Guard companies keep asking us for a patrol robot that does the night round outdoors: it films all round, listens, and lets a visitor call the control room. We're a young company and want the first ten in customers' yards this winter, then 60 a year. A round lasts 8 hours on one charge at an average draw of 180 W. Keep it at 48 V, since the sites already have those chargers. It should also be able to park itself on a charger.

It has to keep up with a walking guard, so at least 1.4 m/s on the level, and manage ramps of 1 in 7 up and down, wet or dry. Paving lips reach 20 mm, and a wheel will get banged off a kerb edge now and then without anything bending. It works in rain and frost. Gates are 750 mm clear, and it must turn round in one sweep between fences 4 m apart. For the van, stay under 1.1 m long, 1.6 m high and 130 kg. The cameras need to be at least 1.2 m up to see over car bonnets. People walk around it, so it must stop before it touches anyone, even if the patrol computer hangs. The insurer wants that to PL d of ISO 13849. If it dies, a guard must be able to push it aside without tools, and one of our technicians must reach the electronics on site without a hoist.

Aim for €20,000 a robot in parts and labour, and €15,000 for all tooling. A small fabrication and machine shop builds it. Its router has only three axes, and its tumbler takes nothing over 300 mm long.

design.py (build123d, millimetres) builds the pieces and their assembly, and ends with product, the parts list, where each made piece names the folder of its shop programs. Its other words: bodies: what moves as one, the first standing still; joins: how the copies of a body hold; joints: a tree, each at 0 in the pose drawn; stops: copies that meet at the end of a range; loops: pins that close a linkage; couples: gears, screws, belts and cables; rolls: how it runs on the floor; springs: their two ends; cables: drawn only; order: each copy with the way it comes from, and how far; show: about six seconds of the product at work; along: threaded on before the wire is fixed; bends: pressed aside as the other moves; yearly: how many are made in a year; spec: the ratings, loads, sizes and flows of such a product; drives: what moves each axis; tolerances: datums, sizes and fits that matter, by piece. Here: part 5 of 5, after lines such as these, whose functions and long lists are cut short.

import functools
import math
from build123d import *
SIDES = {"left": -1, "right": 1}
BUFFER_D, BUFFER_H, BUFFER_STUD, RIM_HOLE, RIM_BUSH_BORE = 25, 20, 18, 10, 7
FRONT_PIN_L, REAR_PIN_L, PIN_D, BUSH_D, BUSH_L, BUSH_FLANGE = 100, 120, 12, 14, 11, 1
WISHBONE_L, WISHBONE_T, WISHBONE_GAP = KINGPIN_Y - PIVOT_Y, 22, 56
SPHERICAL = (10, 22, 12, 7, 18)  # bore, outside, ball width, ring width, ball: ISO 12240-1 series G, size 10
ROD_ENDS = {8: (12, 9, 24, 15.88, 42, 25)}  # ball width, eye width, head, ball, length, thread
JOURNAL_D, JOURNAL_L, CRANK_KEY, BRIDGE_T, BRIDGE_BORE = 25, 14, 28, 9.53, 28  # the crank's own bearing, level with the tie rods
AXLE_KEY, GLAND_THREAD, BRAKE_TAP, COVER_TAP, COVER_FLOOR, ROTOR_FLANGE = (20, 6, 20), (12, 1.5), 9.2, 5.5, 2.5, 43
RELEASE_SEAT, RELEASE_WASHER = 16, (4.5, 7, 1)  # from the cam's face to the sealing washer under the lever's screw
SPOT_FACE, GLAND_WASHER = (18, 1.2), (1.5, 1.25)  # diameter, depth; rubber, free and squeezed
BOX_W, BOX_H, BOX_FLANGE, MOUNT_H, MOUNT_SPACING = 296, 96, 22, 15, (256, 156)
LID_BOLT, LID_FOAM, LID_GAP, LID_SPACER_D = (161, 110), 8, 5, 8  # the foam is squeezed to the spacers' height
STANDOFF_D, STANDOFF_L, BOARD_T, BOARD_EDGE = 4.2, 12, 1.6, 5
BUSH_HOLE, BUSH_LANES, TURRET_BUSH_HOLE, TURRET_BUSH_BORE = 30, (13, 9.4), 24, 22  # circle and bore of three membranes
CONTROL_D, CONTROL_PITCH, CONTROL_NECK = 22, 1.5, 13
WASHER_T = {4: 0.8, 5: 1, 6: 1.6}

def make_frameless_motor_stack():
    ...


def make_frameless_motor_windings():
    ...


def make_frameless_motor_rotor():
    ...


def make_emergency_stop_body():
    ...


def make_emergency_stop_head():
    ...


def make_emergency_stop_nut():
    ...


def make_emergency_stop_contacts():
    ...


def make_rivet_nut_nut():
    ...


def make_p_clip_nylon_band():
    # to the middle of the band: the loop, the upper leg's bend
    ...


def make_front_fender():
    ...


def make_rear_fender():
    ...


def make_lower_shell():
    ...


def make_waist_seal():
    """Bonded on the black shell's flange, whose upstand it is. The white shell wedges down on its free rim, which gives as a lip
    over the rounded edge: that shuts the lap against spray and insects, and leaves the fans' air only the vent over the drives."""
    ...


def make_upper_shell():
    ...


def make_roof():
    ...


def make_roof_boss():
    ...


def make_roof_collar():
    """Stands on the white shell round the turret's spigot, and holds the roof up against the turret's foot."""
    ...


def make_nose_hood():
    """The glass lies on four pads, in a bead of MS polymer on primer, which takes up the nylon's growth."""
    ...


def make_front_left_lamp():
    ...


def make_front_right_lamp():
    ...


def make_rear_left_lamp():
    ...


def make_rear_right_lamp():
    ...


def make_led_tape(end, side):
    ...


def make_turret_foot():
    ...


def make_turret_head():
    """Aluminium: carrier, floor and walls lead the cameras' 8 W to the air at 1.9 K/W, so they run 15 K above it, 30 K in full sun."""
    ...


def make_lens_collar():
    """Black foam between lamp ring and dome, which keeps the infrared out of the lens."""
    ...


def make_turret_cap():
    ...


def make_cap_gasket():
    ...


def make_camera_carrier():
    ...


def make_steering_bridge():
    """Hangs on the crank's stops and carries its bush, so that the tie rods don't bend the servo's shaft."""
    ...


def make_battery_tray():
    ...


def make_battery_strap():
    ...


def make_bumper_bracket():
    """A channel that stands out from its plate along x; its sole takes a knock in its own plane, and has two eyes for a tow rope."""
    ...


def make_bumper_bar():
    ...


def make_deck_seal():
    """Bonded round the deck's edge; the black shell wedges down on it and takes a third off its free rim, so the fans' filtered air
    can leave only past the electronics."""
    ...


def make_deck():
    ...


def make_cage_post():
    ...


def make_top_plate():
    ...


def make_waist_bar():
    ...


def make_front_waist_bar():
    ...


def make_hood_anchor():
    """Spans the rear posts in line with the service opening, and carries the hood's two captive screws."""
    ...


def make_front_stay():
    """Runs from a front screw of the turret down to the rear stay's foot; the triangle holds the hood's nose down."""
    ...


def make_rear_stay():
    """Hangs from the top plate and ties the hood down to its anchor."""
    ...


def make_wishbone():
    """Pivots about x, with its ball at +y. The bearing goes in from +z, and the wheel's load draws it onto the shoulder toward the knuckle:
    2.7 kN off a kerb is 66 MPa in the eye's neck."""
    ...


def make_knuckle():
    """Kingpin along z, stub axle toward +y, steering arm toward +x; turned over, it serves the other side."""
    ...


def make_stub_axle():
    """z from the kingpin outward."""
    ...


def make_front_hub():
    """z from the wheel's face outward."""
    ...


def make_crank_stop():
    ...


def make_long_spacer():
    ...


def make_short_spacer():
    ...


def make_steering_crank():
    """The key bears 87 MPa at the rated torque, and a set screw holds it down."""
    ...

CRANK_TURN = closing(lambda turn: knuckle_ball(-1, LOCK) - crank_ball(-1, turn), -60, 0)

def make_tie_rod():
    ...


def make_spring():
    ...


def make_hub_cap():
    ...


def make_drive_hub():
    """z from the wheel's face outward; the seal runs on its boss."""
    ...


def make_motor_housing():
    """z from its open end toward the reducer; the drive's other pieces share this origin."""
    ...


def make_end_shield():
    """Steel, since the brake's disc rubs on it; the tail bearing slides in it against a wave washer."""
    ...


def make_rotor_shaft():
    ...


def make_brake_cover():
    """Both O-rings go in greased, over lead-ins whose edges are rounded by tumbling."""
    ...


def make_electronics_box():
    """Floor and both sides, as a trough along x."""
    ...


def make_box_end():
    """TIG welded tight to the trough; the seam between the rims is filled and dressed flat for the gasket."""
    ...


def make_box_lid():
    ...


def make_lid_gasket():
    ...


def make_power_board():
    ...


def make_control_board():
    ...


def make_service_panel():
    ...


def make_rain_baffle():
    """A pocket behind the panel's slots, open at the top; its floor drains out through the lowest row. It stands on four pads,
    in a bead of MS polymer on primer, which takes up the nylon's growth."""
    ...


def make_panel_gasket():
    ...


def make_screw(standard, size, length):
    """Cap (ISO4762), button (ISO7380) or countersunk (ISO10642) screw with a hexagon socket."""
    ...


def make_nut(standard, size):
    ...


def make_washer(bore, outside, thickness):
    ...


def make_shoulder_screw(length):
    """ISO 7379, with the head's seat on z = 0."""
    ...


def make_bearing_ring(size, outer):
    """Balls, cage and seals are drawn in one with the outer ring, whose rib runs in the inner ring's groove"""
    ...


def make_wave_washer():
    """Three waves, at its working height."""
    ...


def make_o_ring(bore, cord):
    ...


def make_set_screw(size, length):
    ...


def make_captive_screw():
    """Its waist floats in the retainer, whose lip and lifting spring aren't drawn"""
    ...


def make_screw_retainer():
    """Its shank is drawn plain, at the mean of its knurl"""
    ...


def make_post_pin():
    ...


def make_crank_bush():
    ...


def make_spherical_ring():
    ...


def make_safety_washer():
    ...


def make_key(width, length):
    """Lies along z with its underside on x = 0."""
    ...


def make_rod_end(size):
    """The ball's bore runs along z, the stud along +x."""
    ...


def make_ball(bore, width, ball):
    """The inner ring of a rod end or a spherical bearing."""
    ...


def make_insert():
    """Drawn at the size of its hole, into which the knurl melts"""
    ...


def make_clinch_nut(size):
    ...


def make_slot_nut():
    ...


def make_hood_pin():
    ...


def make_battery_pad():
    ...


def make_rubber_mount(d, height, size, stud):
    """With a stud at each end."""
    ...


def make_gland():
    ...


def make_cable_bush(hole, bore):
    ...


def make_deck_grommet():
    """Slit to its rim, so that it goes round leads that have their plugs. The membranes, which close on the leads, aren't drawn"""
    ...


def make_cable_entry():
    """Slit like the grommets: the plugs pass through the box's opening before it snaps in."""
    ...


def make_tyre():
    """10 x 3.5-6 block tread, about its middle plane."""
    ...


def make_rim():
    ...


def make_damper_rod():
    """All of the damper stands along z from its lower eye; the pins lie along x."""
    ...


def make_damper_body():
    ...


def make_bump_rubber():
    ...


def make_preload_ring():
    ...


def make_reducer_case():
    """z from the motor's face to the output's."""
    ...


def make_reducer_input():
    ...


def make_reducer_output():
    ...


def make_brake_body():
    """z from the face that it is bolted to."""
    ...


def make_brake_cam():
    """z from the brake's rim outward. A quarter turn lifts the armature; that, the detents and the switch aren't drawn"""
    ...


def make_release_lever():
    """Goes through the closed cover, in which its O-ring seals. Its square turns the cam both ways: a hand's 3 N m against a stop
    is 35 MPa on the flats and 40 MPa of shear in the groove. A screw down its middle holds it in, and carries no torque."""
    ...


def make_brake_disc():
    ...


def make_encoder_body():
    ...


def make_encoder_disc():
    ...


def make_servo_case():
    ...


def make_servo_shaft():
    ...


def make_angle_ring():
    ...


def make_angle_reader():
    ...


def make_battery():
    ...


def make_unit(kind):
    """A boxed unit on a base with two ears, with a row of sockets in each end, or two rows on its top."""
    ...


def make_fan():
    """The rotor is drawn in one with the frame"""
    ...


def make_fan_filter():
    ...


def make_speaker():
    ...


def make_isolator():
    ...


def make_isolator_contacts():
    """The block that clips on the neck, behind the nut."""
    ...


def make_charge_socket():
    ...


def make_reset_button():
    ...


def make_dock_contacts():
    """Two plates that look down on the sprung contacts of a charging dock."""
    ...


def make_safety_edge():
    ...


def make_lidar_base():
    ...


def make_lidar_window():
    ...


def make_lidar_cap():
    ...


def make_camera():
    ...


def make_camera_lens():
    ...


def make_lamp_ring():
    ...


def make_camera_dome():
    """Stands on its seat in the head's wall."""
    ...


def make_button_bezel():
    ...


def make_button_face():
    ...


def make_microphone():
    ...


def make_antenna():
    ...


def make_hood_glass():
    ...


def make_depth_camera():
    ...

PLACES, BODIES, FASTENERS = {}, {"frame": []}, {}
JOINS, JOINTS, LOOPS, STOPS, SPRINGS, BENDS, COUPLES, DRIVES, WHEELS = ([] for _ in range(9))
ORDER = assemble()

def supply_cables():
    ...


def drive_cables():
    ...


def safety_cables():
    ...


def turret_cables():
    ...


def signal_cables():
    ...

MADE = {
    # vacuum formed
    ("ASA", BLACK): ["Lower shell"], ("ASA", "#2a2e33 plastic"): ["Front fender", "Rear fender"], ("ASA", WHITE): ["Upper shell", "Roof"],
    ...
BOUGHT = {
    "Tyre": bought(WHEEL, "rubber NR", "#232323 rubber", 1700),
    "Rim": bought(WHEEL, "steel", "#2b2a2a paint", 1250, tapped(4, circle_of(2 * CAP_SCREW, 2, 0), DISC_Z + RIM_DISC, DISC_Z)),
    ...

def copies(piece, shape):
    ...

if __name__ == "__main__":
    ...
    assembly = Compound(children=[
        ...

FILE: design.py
        *copies("Motor housing", make_motor_housing()),  # Motor housing
        *copies("End shield", make_end_shield()),  # End shield
        *copies("Rotor shaft", make_rotor_shaft()),  # Rotor shaft
        *copies("Stator", make_frameless_motor_stack()),  # Stator
        *copies("Windings", make_frameless_motor_windings()),  # Windings
        *copies("Rotor", make_frameless_motor_rotor()),  # Rotor
        *copies("Bearing 6002 inner ring", make_bearing_ring("6002", outer=False)),  # Bearing 6002 inner ring
        *copies("Bearing 6002 outer ring", make_bearing_ring("6002", outer=True)),  # Bearing 6002 outer ring
        *copies("Bearing 6001 inner ring", make_bearing_ring("6001", outer=False)),  # Bearing 6001 inner ring
        *copies("Bearing 6001 outer ring", make_bearing_ring("6001", outer=True)),  # Bearing 6001 outer ring
        *copies("Key 5x5x16", make_key(5, 16)),  # Key 5x5x16
        *copies("Key 3x3x10", make_key(3, 10)),  # Key 3x3x10
        *copies("Reducer case", make_reducer_case()),  # Reducer case
        *copies("Reducer input", make_reducer_input()),  # Reducer input
        *copies("Reducer output", make_reducer_output()),  # Reducer output
        *copies("Brake body", make_brake_body()),  # Brake body
        *copies("Brake disc", make_brake_disc()),  # Brake disc
        *copies("Brake cam", make_brake_cam()),  # Brake cam
        *copies("Release lever", make_release_lever()),  # Release lever
        *copies("Lever O ring", make_o_ring(7.5, 1.5)),  # Lever O ring
        *copies("Lever washer", make_washer(*RELEASE_WASHER)),  # Lever washer
        *copies("Screw M4x30", make_screw("ISO4762", 4, 30)),  # Screw M4x30
        *copies("Encoder body", make_encoder_body()),  # Encoder body
        *copies("Encoder disc", make_encoder_disc()),  # Encoder disc
        *copies("O ring", make_o_ring(85, 1.5)),  # O ring
        *copies("Wave washer", make_wave_washer()),  # Wave washer
        *copies("Screw M4x70", make_screw("ISO4762", 4, 70)),  # Screw M4x70
        *copies("Screw M4x40", make_screw("ISO4762", 4, 40)),  # Screw M4x40
        *copies("Brake cover", make_brake_cover()),  # Brake cover
        *copies("Button screw M3x6", make_screw("ISO7380", 3, 6)),  # Button screw M3x6
        *copies("Gland M12", make_gland()),  # Gland M12
        *copies("Gland washer", make_washer(GLAND_THREAD[0], 16, GLAND_WASHER[0])),  # Gland washer
        *copies("Screw M6x30", make_screw("ISO4762", 6, 30)),  # Screw M6x30
        *copies("Drive hub", make_drive_hub()),  # Drive hub
        *copies("Axle washer", make_washer(13, 30, 6)),  # Axle washer
        *copies("Locknut M12", make_nut("ISO10511", 12)),  # Locknut M12
        *copies("Damper body", make_damper_body()),  # Damper body

        *copies("Damper rod", make_damper_rod()),  # Damper rod
        *copies("Bump rubber", make_bump_rubber()),  # Bump rubber
        *copies("Spring", make_spring()),  # Spring
        *copies("Preload ring", make_preload_ring()),  # Preload ring
        *copies("Screw M10x50", make_screw("ISO4762", 10, 50)),  # Screw M10x50
        *copies("Tyre", make_tyre()),  # Tyre
        *copies("Rim", make_rim()),  # Rim
        *copies("Screw M8x16", make_screw("ISO4762", 8, 16)),  # Screw M8x16
        *copies("Hub cap", make_hub_cap()),  # Hub cap
        *copies("Screw M4x10", make_screw("ISO4762", 4, 10)),  # Screw M4x10
        *copies("Wishbone", make_wishbone()),  # Wishbone
        *copies("Pivot screw 100", make_shoulder_screw(FRONT_PIN_L)),  # Pivot screw 100
        *copies("Safety washer", make_safety_washer()),  # Safety washer
        *copies("Spherical bearing ring", make_spherical_ring()),  # Spherical bearing ring
        *copies("Spherical bearing ball", make_ball(*SPHERICAL[::2])),  # Spherical bearing ball
        *copies("Long spacer", make_long_spacer()),  # Long spacer
        *copies("Washer M10", make_washer(10.5, 20, 2)),  # Washer M10
        *copies("Screw M10x120", make_screw("ISO4762", 10, 120)),  # Screw M10x120
        *copies("Short spacer", make_short_spacer()),  # Short spacer
        *copies("Screw M10x100", make_screw("ISO4762", 10, 100)),  # Screw M10x100
        *copies("Knuckle", make_knuckle()),  # Knuckle
        *copies("Front hub", make_front_hub()),  # Front hub
        *copies("Stub axle", make_stub_axle()),  # Stub axle
        *copies("Large washer M8", make_washer(8.4, 24, 2)),  # Large washer M8
        *copies("Screw M10x35", make_screw("ISO4762", 10, 35)),  # Screw M10x35
        *copies("Steering servo", make_servo_case()),  # Steering servo
        *copies("Servo shaft", make_servo_shaft()),  # Servo shaft
        *copies("Crank stop", make_crank_stop()),  # Crank stop
        *copies("Steering bridge", make_steering_bridge()),  # Steering bridge
        *copies("Crank bush", make_crank_bush()),  # Crank bush
        *copies("Screw M8x75", make_screw("ISO4762", 8, 75)),  # Screw M8x75
        *copies("Locknut M8", make_nut("ISO10511", 8)),  # Locknut M8
        *copies("Screw M5x16", make_screw("ISO4762", 5, 16)),  # Screw M5x16
        *copies("Angle ring", make_angle_ring()),  # Angle ring
        *copies("Angle reader", make_angle_reader()),  # Angle reader
        *copies("Screw M3x16", make_screw("ISO4762", 3, 16)),  # Screw M3x16
        *copies("Steering crank", make_steering_crank()),  # Steering crank
        *copies("Key 5x5x28", make_key(5, CRANK_KEY)),  # Key 5x5x28
        *copies("Set screw M5x6", make_set_screw(5, 6)),  # Set screw M5x6
        *copies("Large washer M5", make_washer(5.3, 20, 1.2)),  # Large washer M5
        *copies("Screw M5x12", make_screw("ISO4762", 5, 12)),  # Screw M5x12
        *copies("Tie rod", make_tie_rod()),  # Tie rod
        *copies("Jam nut M8", make_nut("ISO4035", 8)),  # Jam nut M8
        *copies("Rod end M8", make_rod_end(8)),  # Rod end M8
        *copies("Rod end ball M8", make_ball(8, ROD_ENDS[8][0], ROD_ENDS[8][3])),  # Rod end ball M8
        *copies("Screw M8x25", make_screw("ISO4762", 8, 25)),  # Screw M8x25
        *copies("Battery strap", make_battery_strap()),  # Battery strap
        *copies("Battery pad", make_battery_pad()),  # Battery pad
        *copies("Battery tray", make_battery_tray()),  # Battery tray
        *copies("Battery", make_battery()),  # Battery
        *copies("Screw M6x14", make_screw("ISO4762", 6, 14)),  # Screw M6x14
        *copies("Locknut M6", make_nut("ISO10511", 6)),  # Locknut M6
        *copies("Bumper bracket", make_bumper_bracket()),  # Bumper bracket
        *copies("Screw M6x12", make_screw("ISO4762", 6, 12)),  # Screw M6x12
        *copies("Safety radar", make_unit("Safety radar")),  # Safety radar
        *copies("Dock contacts", make_dock_contacts()),  # Dock contacts
        *copies("Deck", make_deck()),  # Deck
        *copies("Clinch nut M6", make_clinch_nut(6)),  # Clinch nut M6
        *copies("Post pin", make_post_pin()),  # Post pin
        *copies("Deck grommet", make_deck_grommet()),  # Deck grommet
        *copies("Deck seal", make_deck_seal()),  # Deck seal
        *copies("Cage post", make_cage_post()),  # Cage post
        *copies("Screw M8x20", make_screw("ISO4762", 8, 20)),  # Screw M8x20
        *copies("Front fender", make_front_fender()),  # Front fender
        *copies("Rear fender", make_rear_fender()),  # Rear fender
        *copies("Washer M6", make_washer(6.4, 12, WASHER_T[6])),  # Washer M6
        *copies("Button screw M6x16", make_screw("ISO7380", 6, 16)),  # Button screw M6x16
        *copies("Bumper bar", make_bumper_bar()),  # Bumper bar
        *copies("Bumper buffer", make_rubber_mount(BUFFER_D, BUFFER_H, 6, BUFFER_STUD)),  # Bumper buffer
        *copies("Safety edge", make_safety_edge()),  # Safety edge
        *copies("Edge cable bush", make_cable_bush(RIM_HOLE, RIM_BUSH_BORE)),  # Edge cable bush
        *copies("Electronics box", make_electronics_box()),  # Electronics box
        *copies("Box lid", make_box_lid()),  # Box lid
        *copies("Box end", make_box_end()),  # Box end
        *copies("Clinch nut M4", make_clinch_nut(4)),  # Clinch nut M4
        *copies("Standoff", make_washer(3, STANDOFF_D, STANDOFF_L)),  # Standoff
        *copies("Cable entry", make_cable_entry()),  # Cable entry
        *copies("Power board", make_power_board()),  # Power board
        *copies("Control board", make_control_board()),  # Control board
        *copies("Converter 24 V", make_unit("Converter")),  # Converter 24 V
        *copies("Screw M4x8", make_screw("ISO4762", 4, 8)),  # Screw M4x8
        *copies("Converter 12 V", make_unit("Converter")),  # Converter 12 V
        *copies("Safety relay", make_unit("Safety relay")),  # Safety relay
        *copies("Contactor", make_unit("Contactor")),  # Contactor
        *copies("Speaker", make_speaker()),  # Speaker
        *copies("Box mount", make_rubber_mount(15, MOUNT_H, 4, 10)),  # Box mount
        *copies("Locknut M4", make_nut("ISO10511", 4)),  # Locknut M4
        *copies("Lid gasket", make_lid_gasket()),  # Lid gasket
        *copies("Lid spacer", make_washer(4.3, LID_SPACER_D, LID_GAP)),  # Lid spacer
        *copies("Screw M4x14", make_screw("ISO4762", 4, 14)),  # Screw M4x14
        *copies("Computer", make_unit("Computer")),  # Computer
        *copies("Router", make_unit("Router")),  # Router
        *copies("Servo drive", make_unit("Servo drive")),  # Servo drive
        *copies("Brake chopper", make_unit("Brake chopper")),  # Brake chopper
        *copies("Charge guard", make_unit("Charge guard")),  # Charge guard
        *copies("Tilt sensor", make_unit("Tilt sensor")),  # Tilt sensor
        *copies("Fan filter", make_fan_filter()),  # Fan filter
        *copies("Fan", make_fan()),  # Fan
        *copies("Screw M4x45", make_screw("ISO4762", 4, 45)),  # Screw M4x45
        *copies("Waist bar", make_waist_bar()),  # Waist bar
        *copies("Slot nut", make_slot_nut()),  # Slot nut
        *copies("Front waist bar", make_front_waist_bar()),  # Front waist bar
        *copies("Hood anchor", make_hood_anchor()),  # Hood anchor
        *copies("Screw retainer", make_screw_retainer()),  # Screw retainer
        *copies("Captive screw", make_captive_screw()),  # Captive screw
        *copies("Lower shell", make_lower_shell()),  # Lower shell
        *copies("Waist seal", make_waist_seal()),  # Waist seal
        *copies("Nose hood", make_nose_hood()),  # Nose hood
        *copies("Hood glass", make_hood_glass()),  # Hood glass
        *copies("Depth camera", make_depth_camera()),  # Depth camera
        *copies("Button screw M3x10", make_screw("ISO7380", 3, 10)),  # Button screw M3x10
        *copies("Rivet nut", make_rivet_nut_nut()),  # Rivet nut
        *copies("Front left LED tape", make_led_tape("front", SIDES["left"])),  # Front left LED tape
        *copies("Front left lamp", make_front_left_lamp()),  # Front left lamp
        *copies("Front right LED tape", make_led_tape("front", SIDES["right"])),  # Front right LED tape
        *copies("Front right lamp", make_front_right_lamp()),  # Front right lamp
        *copies("Rear left LED tape", make_led_tape("rear", SIDES["left"])),  # Rear left LED tape
        *copies("Rear left lamp", make_rear_left_lamp()),  # Rear left lamp
        *copies("Rear right LED tape", make_led_tape("rear", SIDES["right"])),  # Rear right LED tape
        *copies("Rear right lamp", make_rear_right_lamp()),  # Rear right lamp
        *copies("Top plate", make_top_plate()),  # Top plate
        *copies("Upper shell", make_upper_shell()),  # Upper shell
        *copies("Roof", make_roof()),  # Roof
        *copies("Roof boss", make_roof_boss()),  # Roof boss
        *copies("Roof collar", make_roof_collar()),  # Roof collar
        *copies("Hood pin", make_hood_pin()),  # Hood pin
        *copies("Turret cable bush", make_cable_bush(TURRET_BUSH_HOLE, TURRET_BUSH_BORE)),  # Turret cable bush
        *copies("Antenna", make_antenna()),  # Antenna
        *copies("Insert M6", make_insert()),  # Insert M6
        *copies("Turret foot", make_turret_foot()),  # Turret foot
        *copies("Turret head", make_turret_head()),  # Turret head
        *copies("Camera carrier", make_camera_carrier()),  # Camera carrier
        *copies("Camera", make_camera()),  # Camera
        *copies("Screw M3x8", make_screw("ISO4762", 3, 8)),  # Screw M3x8
        *copies("Lamp ring", make_lamp_ring()),  # Lamp ring
        *copies("Camera lens", make_camera_lens()),  # Camera lens
        *copies("Lens collar", make_lens_collar()),  # Lens collar
        *copies("Button screw M4x12", make_screw("ISO7380", 4, 12)),  # Button screw M4x12
        *copies("Camera dome", make_camera_dome()),  # Camera dome
        *copies("Cap gasket", make_cap_gasket()),  # Cap gasket
        *copies("Turret cap", make_turret_cap()),  # Turret cap
        *copies("Countersunk screw M3x12", make_screw("ISO10642", 3, 12)),  # Countersunk screw M3x12
        *copies("Lidar base", make_lidar_base()),  # Lidar base
        *copies("Lidar window", make_lidar_window()),  # Lidar window
        *copies("Lidar cap", make_lidar_cap()),  # Lidar cap
        *copies("Washer M4", make_washer(4.3, 9, WASHER_T[4])),  # Washer M4
        *copies("Screw M4x12", make_screw("ISO4762", 4, 12)),  # Screw M4x12
        *copies("Screw M6x16", make_screw("ISO4762", 6, 16)),  # Screw M6x16
        *copies("Call button bezel", make_button_bezel()),  # Call button bezel
        *copies("Call button", make_button_face()),  # Call button
        *copies("Microphone", make_microphone()),  # Microphone
        *copies("Front stay", make_front_stay()),  # Front stay
        *copies("Screw M6x20", make_screw("ISO4762", 6, 20)),  # Screw M6x20
        *copies("Rear stay", make_rear_stay()),  # Rear stay
        *copies("Clinch nut M5", make_clinch_nut(5)),  # Clinch nut M5
        *copies("Cable clip", make_p_clip_nylon_band()),  # Cable clip
        *copies("Washer M5", make_washer(5.3, 10, WASHER_T[5])),  # Washer M5
        *copies("Screw M5x10", make_screw("ISO4762", 5, 10)),  # Screw M5x10
        *copies("Service panel", make_service_panel()),  # Service panel
        *copies("Rain baffle", make_rain_baffle()),  # Rain baffle
        *copies("Stop button body", make_emergency_stop_body()),  # Stop button body
        *copies("Stop button head", make_emergency_stop_head()),  # Stop button head
        *copies("Stop button nut", make_emergency_stop_nut()),  # Stop button nut
        *copies("Isolator", make_isolator()),  # Isolator
        *copies("Panel nut", make_nut("panel", CONTROL_D)),  # Panel nut
        *copies("Charge socket", make_charge_socket()),  # Charge socket
        *copies("Reset button", make_reset_button()),  # Reset button
        *copies("Stop button contacts", make_emergency_stop_contacts()),  # Stop button contacts
        *copies("Isolator contacts", make_isolator_contacts()),  # Isolator contacts
        *copies("Panel gasket", make_panel_gasket()),  # Panel gasket
        *copies("Button screw M5x20", make_screw("ISO7380", 5, 20)),  # Button screw M5x20
    ])

product = {
    "name": "Security patrol robot",
    "yearly": 60,
    "pieces": {**{name: {"folder": name.lower().replace(" ", "_"), "material": material, "finish": finish}
                  for (material, finish), names in MADE.items() for name in names},
               **BOUGHT, **{name: {"bought": standard} for name, standard in FASTENERS.items()}},
    "bodies": BODIES, "joins": JOINS, "joints": JOINTS, "loops": LOOPS, "stops": STOPS, "springs": SPRINGS, "bends": BENDS,
    "couples": COUPLES, "drives": DRIVES,
    "rolls": {"along": [-1, 0, 0], "wheels": WHEELS},
    # Rail 48 V (54.8 V full), 22 A (40 A peak): battery, its 40 A fuse, both poles of the isolator, power board, in 2 x 4 mm2. The
    #   battery reports its charge on CAN; 8 hours at 180 W leave 14 % of its 1680 Wh for the way to the dock.
    # Charging: socket and dock contacts reach the battery only through the charge guard's diodes and 20 A fuse, so they are dead until a
    #   charger feeds them. The guard's contact tells the safety relay, which keeps the drives off while a plug is in or current flows.
    #   All three charging leads are 2 x 2.5 mm2, 8 mm.
    # Rail 48 V switched: through two contactors in series and the power board's fuses to the left, right (8 A, 16 A peak each) and
    #   steering drive (2 A), orange. The brake chopper hangs on this side and burns what the battery refuses, 290 W down 15 degrees.
    # Rail 24 V, 5 A: 24 V converter to the computer and the safety relay, which feeds radars, tilt sensor and brakes. Rail 12 V, 5 A:
    #   12 V converter to the control board, and from there to the router.
    # Each wheel motor and its Hall sensors: its servo drive, 7 mm lead. Its brake, release switch and encoder: the safety relay, 6 mm lead;
    #   the relay passes the encoder's signal on to the drive, in the yellow lead that holds the two channels of its safe torque off.
    # Steering servo (6 mm lead) and angle reader (4 mm): steering drive. The three drives take orders from the control board by CAN,
    #   violet. The bus ends in 120 ohm at the steering drive and at the battery; the wheel drives' terminators are switched off.
    # Stop button, both safety edges and both radars: safety relay, yellow. A stop cuts both poles of the brake coils, which nothing else
    #   feeds, takes the torque off all three drives and drops both contactors, whose mirror contacts the relay reads back.
    # Speed: the relay reads the encoders and the tilt sensor (4 mm lead, yellow), and stops the robot over the limit for its slope; the
    #   computer slows it before a crest. On wet paving the rear brakes give g (0.196 cos s - sin s) down a slope s. With 0.15 s to see,
    #   0.05 s of free rolling and 0.5 degrees of error:   downhill to    3 degrees   7 degrees   10 degrees   steeper
    #                                                      limit          1.6 m/s     1.0 m/s     0.35 m/s     uphill only
    #                                                      stops within   1.33 m      1.11 m      1.01 m
    # Fields of the leading radar: with anything in the outer one, 1.8 m (1.69 m from the edge), any speed over 0.15 m/s is a stop; the
    #   computer slows to that creep beforehand. Anything in the inner one, 0.9 m, is a stop at every speed, until it is clear. From the
    #   creep that takes 0.04 m on the level and 0.31 m at worst, so the robot stands 0.48 m or more short of a person. The beam reaches
    #   the ground from 0.61 m on, so a foot or a hand that would pass under the edge is seen in both fields.
    # The edges are the last resort, and guard docking: only backward, on the level and under 0.04 m/s, the relay mutes the rear fields,
    #   and a touch is 220 N. After one it allows that speed away from the edge, and nothing else, until the edge is free.
    #   After the stop button or a hand release, only the reset button starts it again.
    # Four lamps and two fans: switched 12 V outputs of the control board, 3 mm leads. Control board to computer: serial link, 4 mm.
    # The safety relay's monitor contact: control board, 3 mm, on a JST PH plug that fits none of the 12 V sockets (JST XH and VH).
    # Lidar, four cameras with their lamp rings, depth camera, call button, microphone and speaker: fed and read by the computer.
    # Antenna: router; router to computer: Ethernet, blue.
    "cables": supply_cables() + drive_cables() + safety_cables() + turret_cables() + signal_cables(),
    "order": ORDER,
    "tolerances": {"Wishbone": {"features": [{"at": [0, WISHBONE_L, 0], "size": "JS6"}]}},
    "show": [{"move": {"steering": -CRANK_TURN}, "seconds": 1}, {"light": True, "move": {"roll": 800}, "seconds": 2},
             {"move": {"steering": round(-2 * CRANK_TURN, 1)}, "seconds": 1},
             {"move": {"steering": 0}, "seconds": 1.5}],
    "spec": {"grams": 100000, "size": [1000, 660, 1400], "volts": 48, "watts": 180, "run_hours": 8},
}
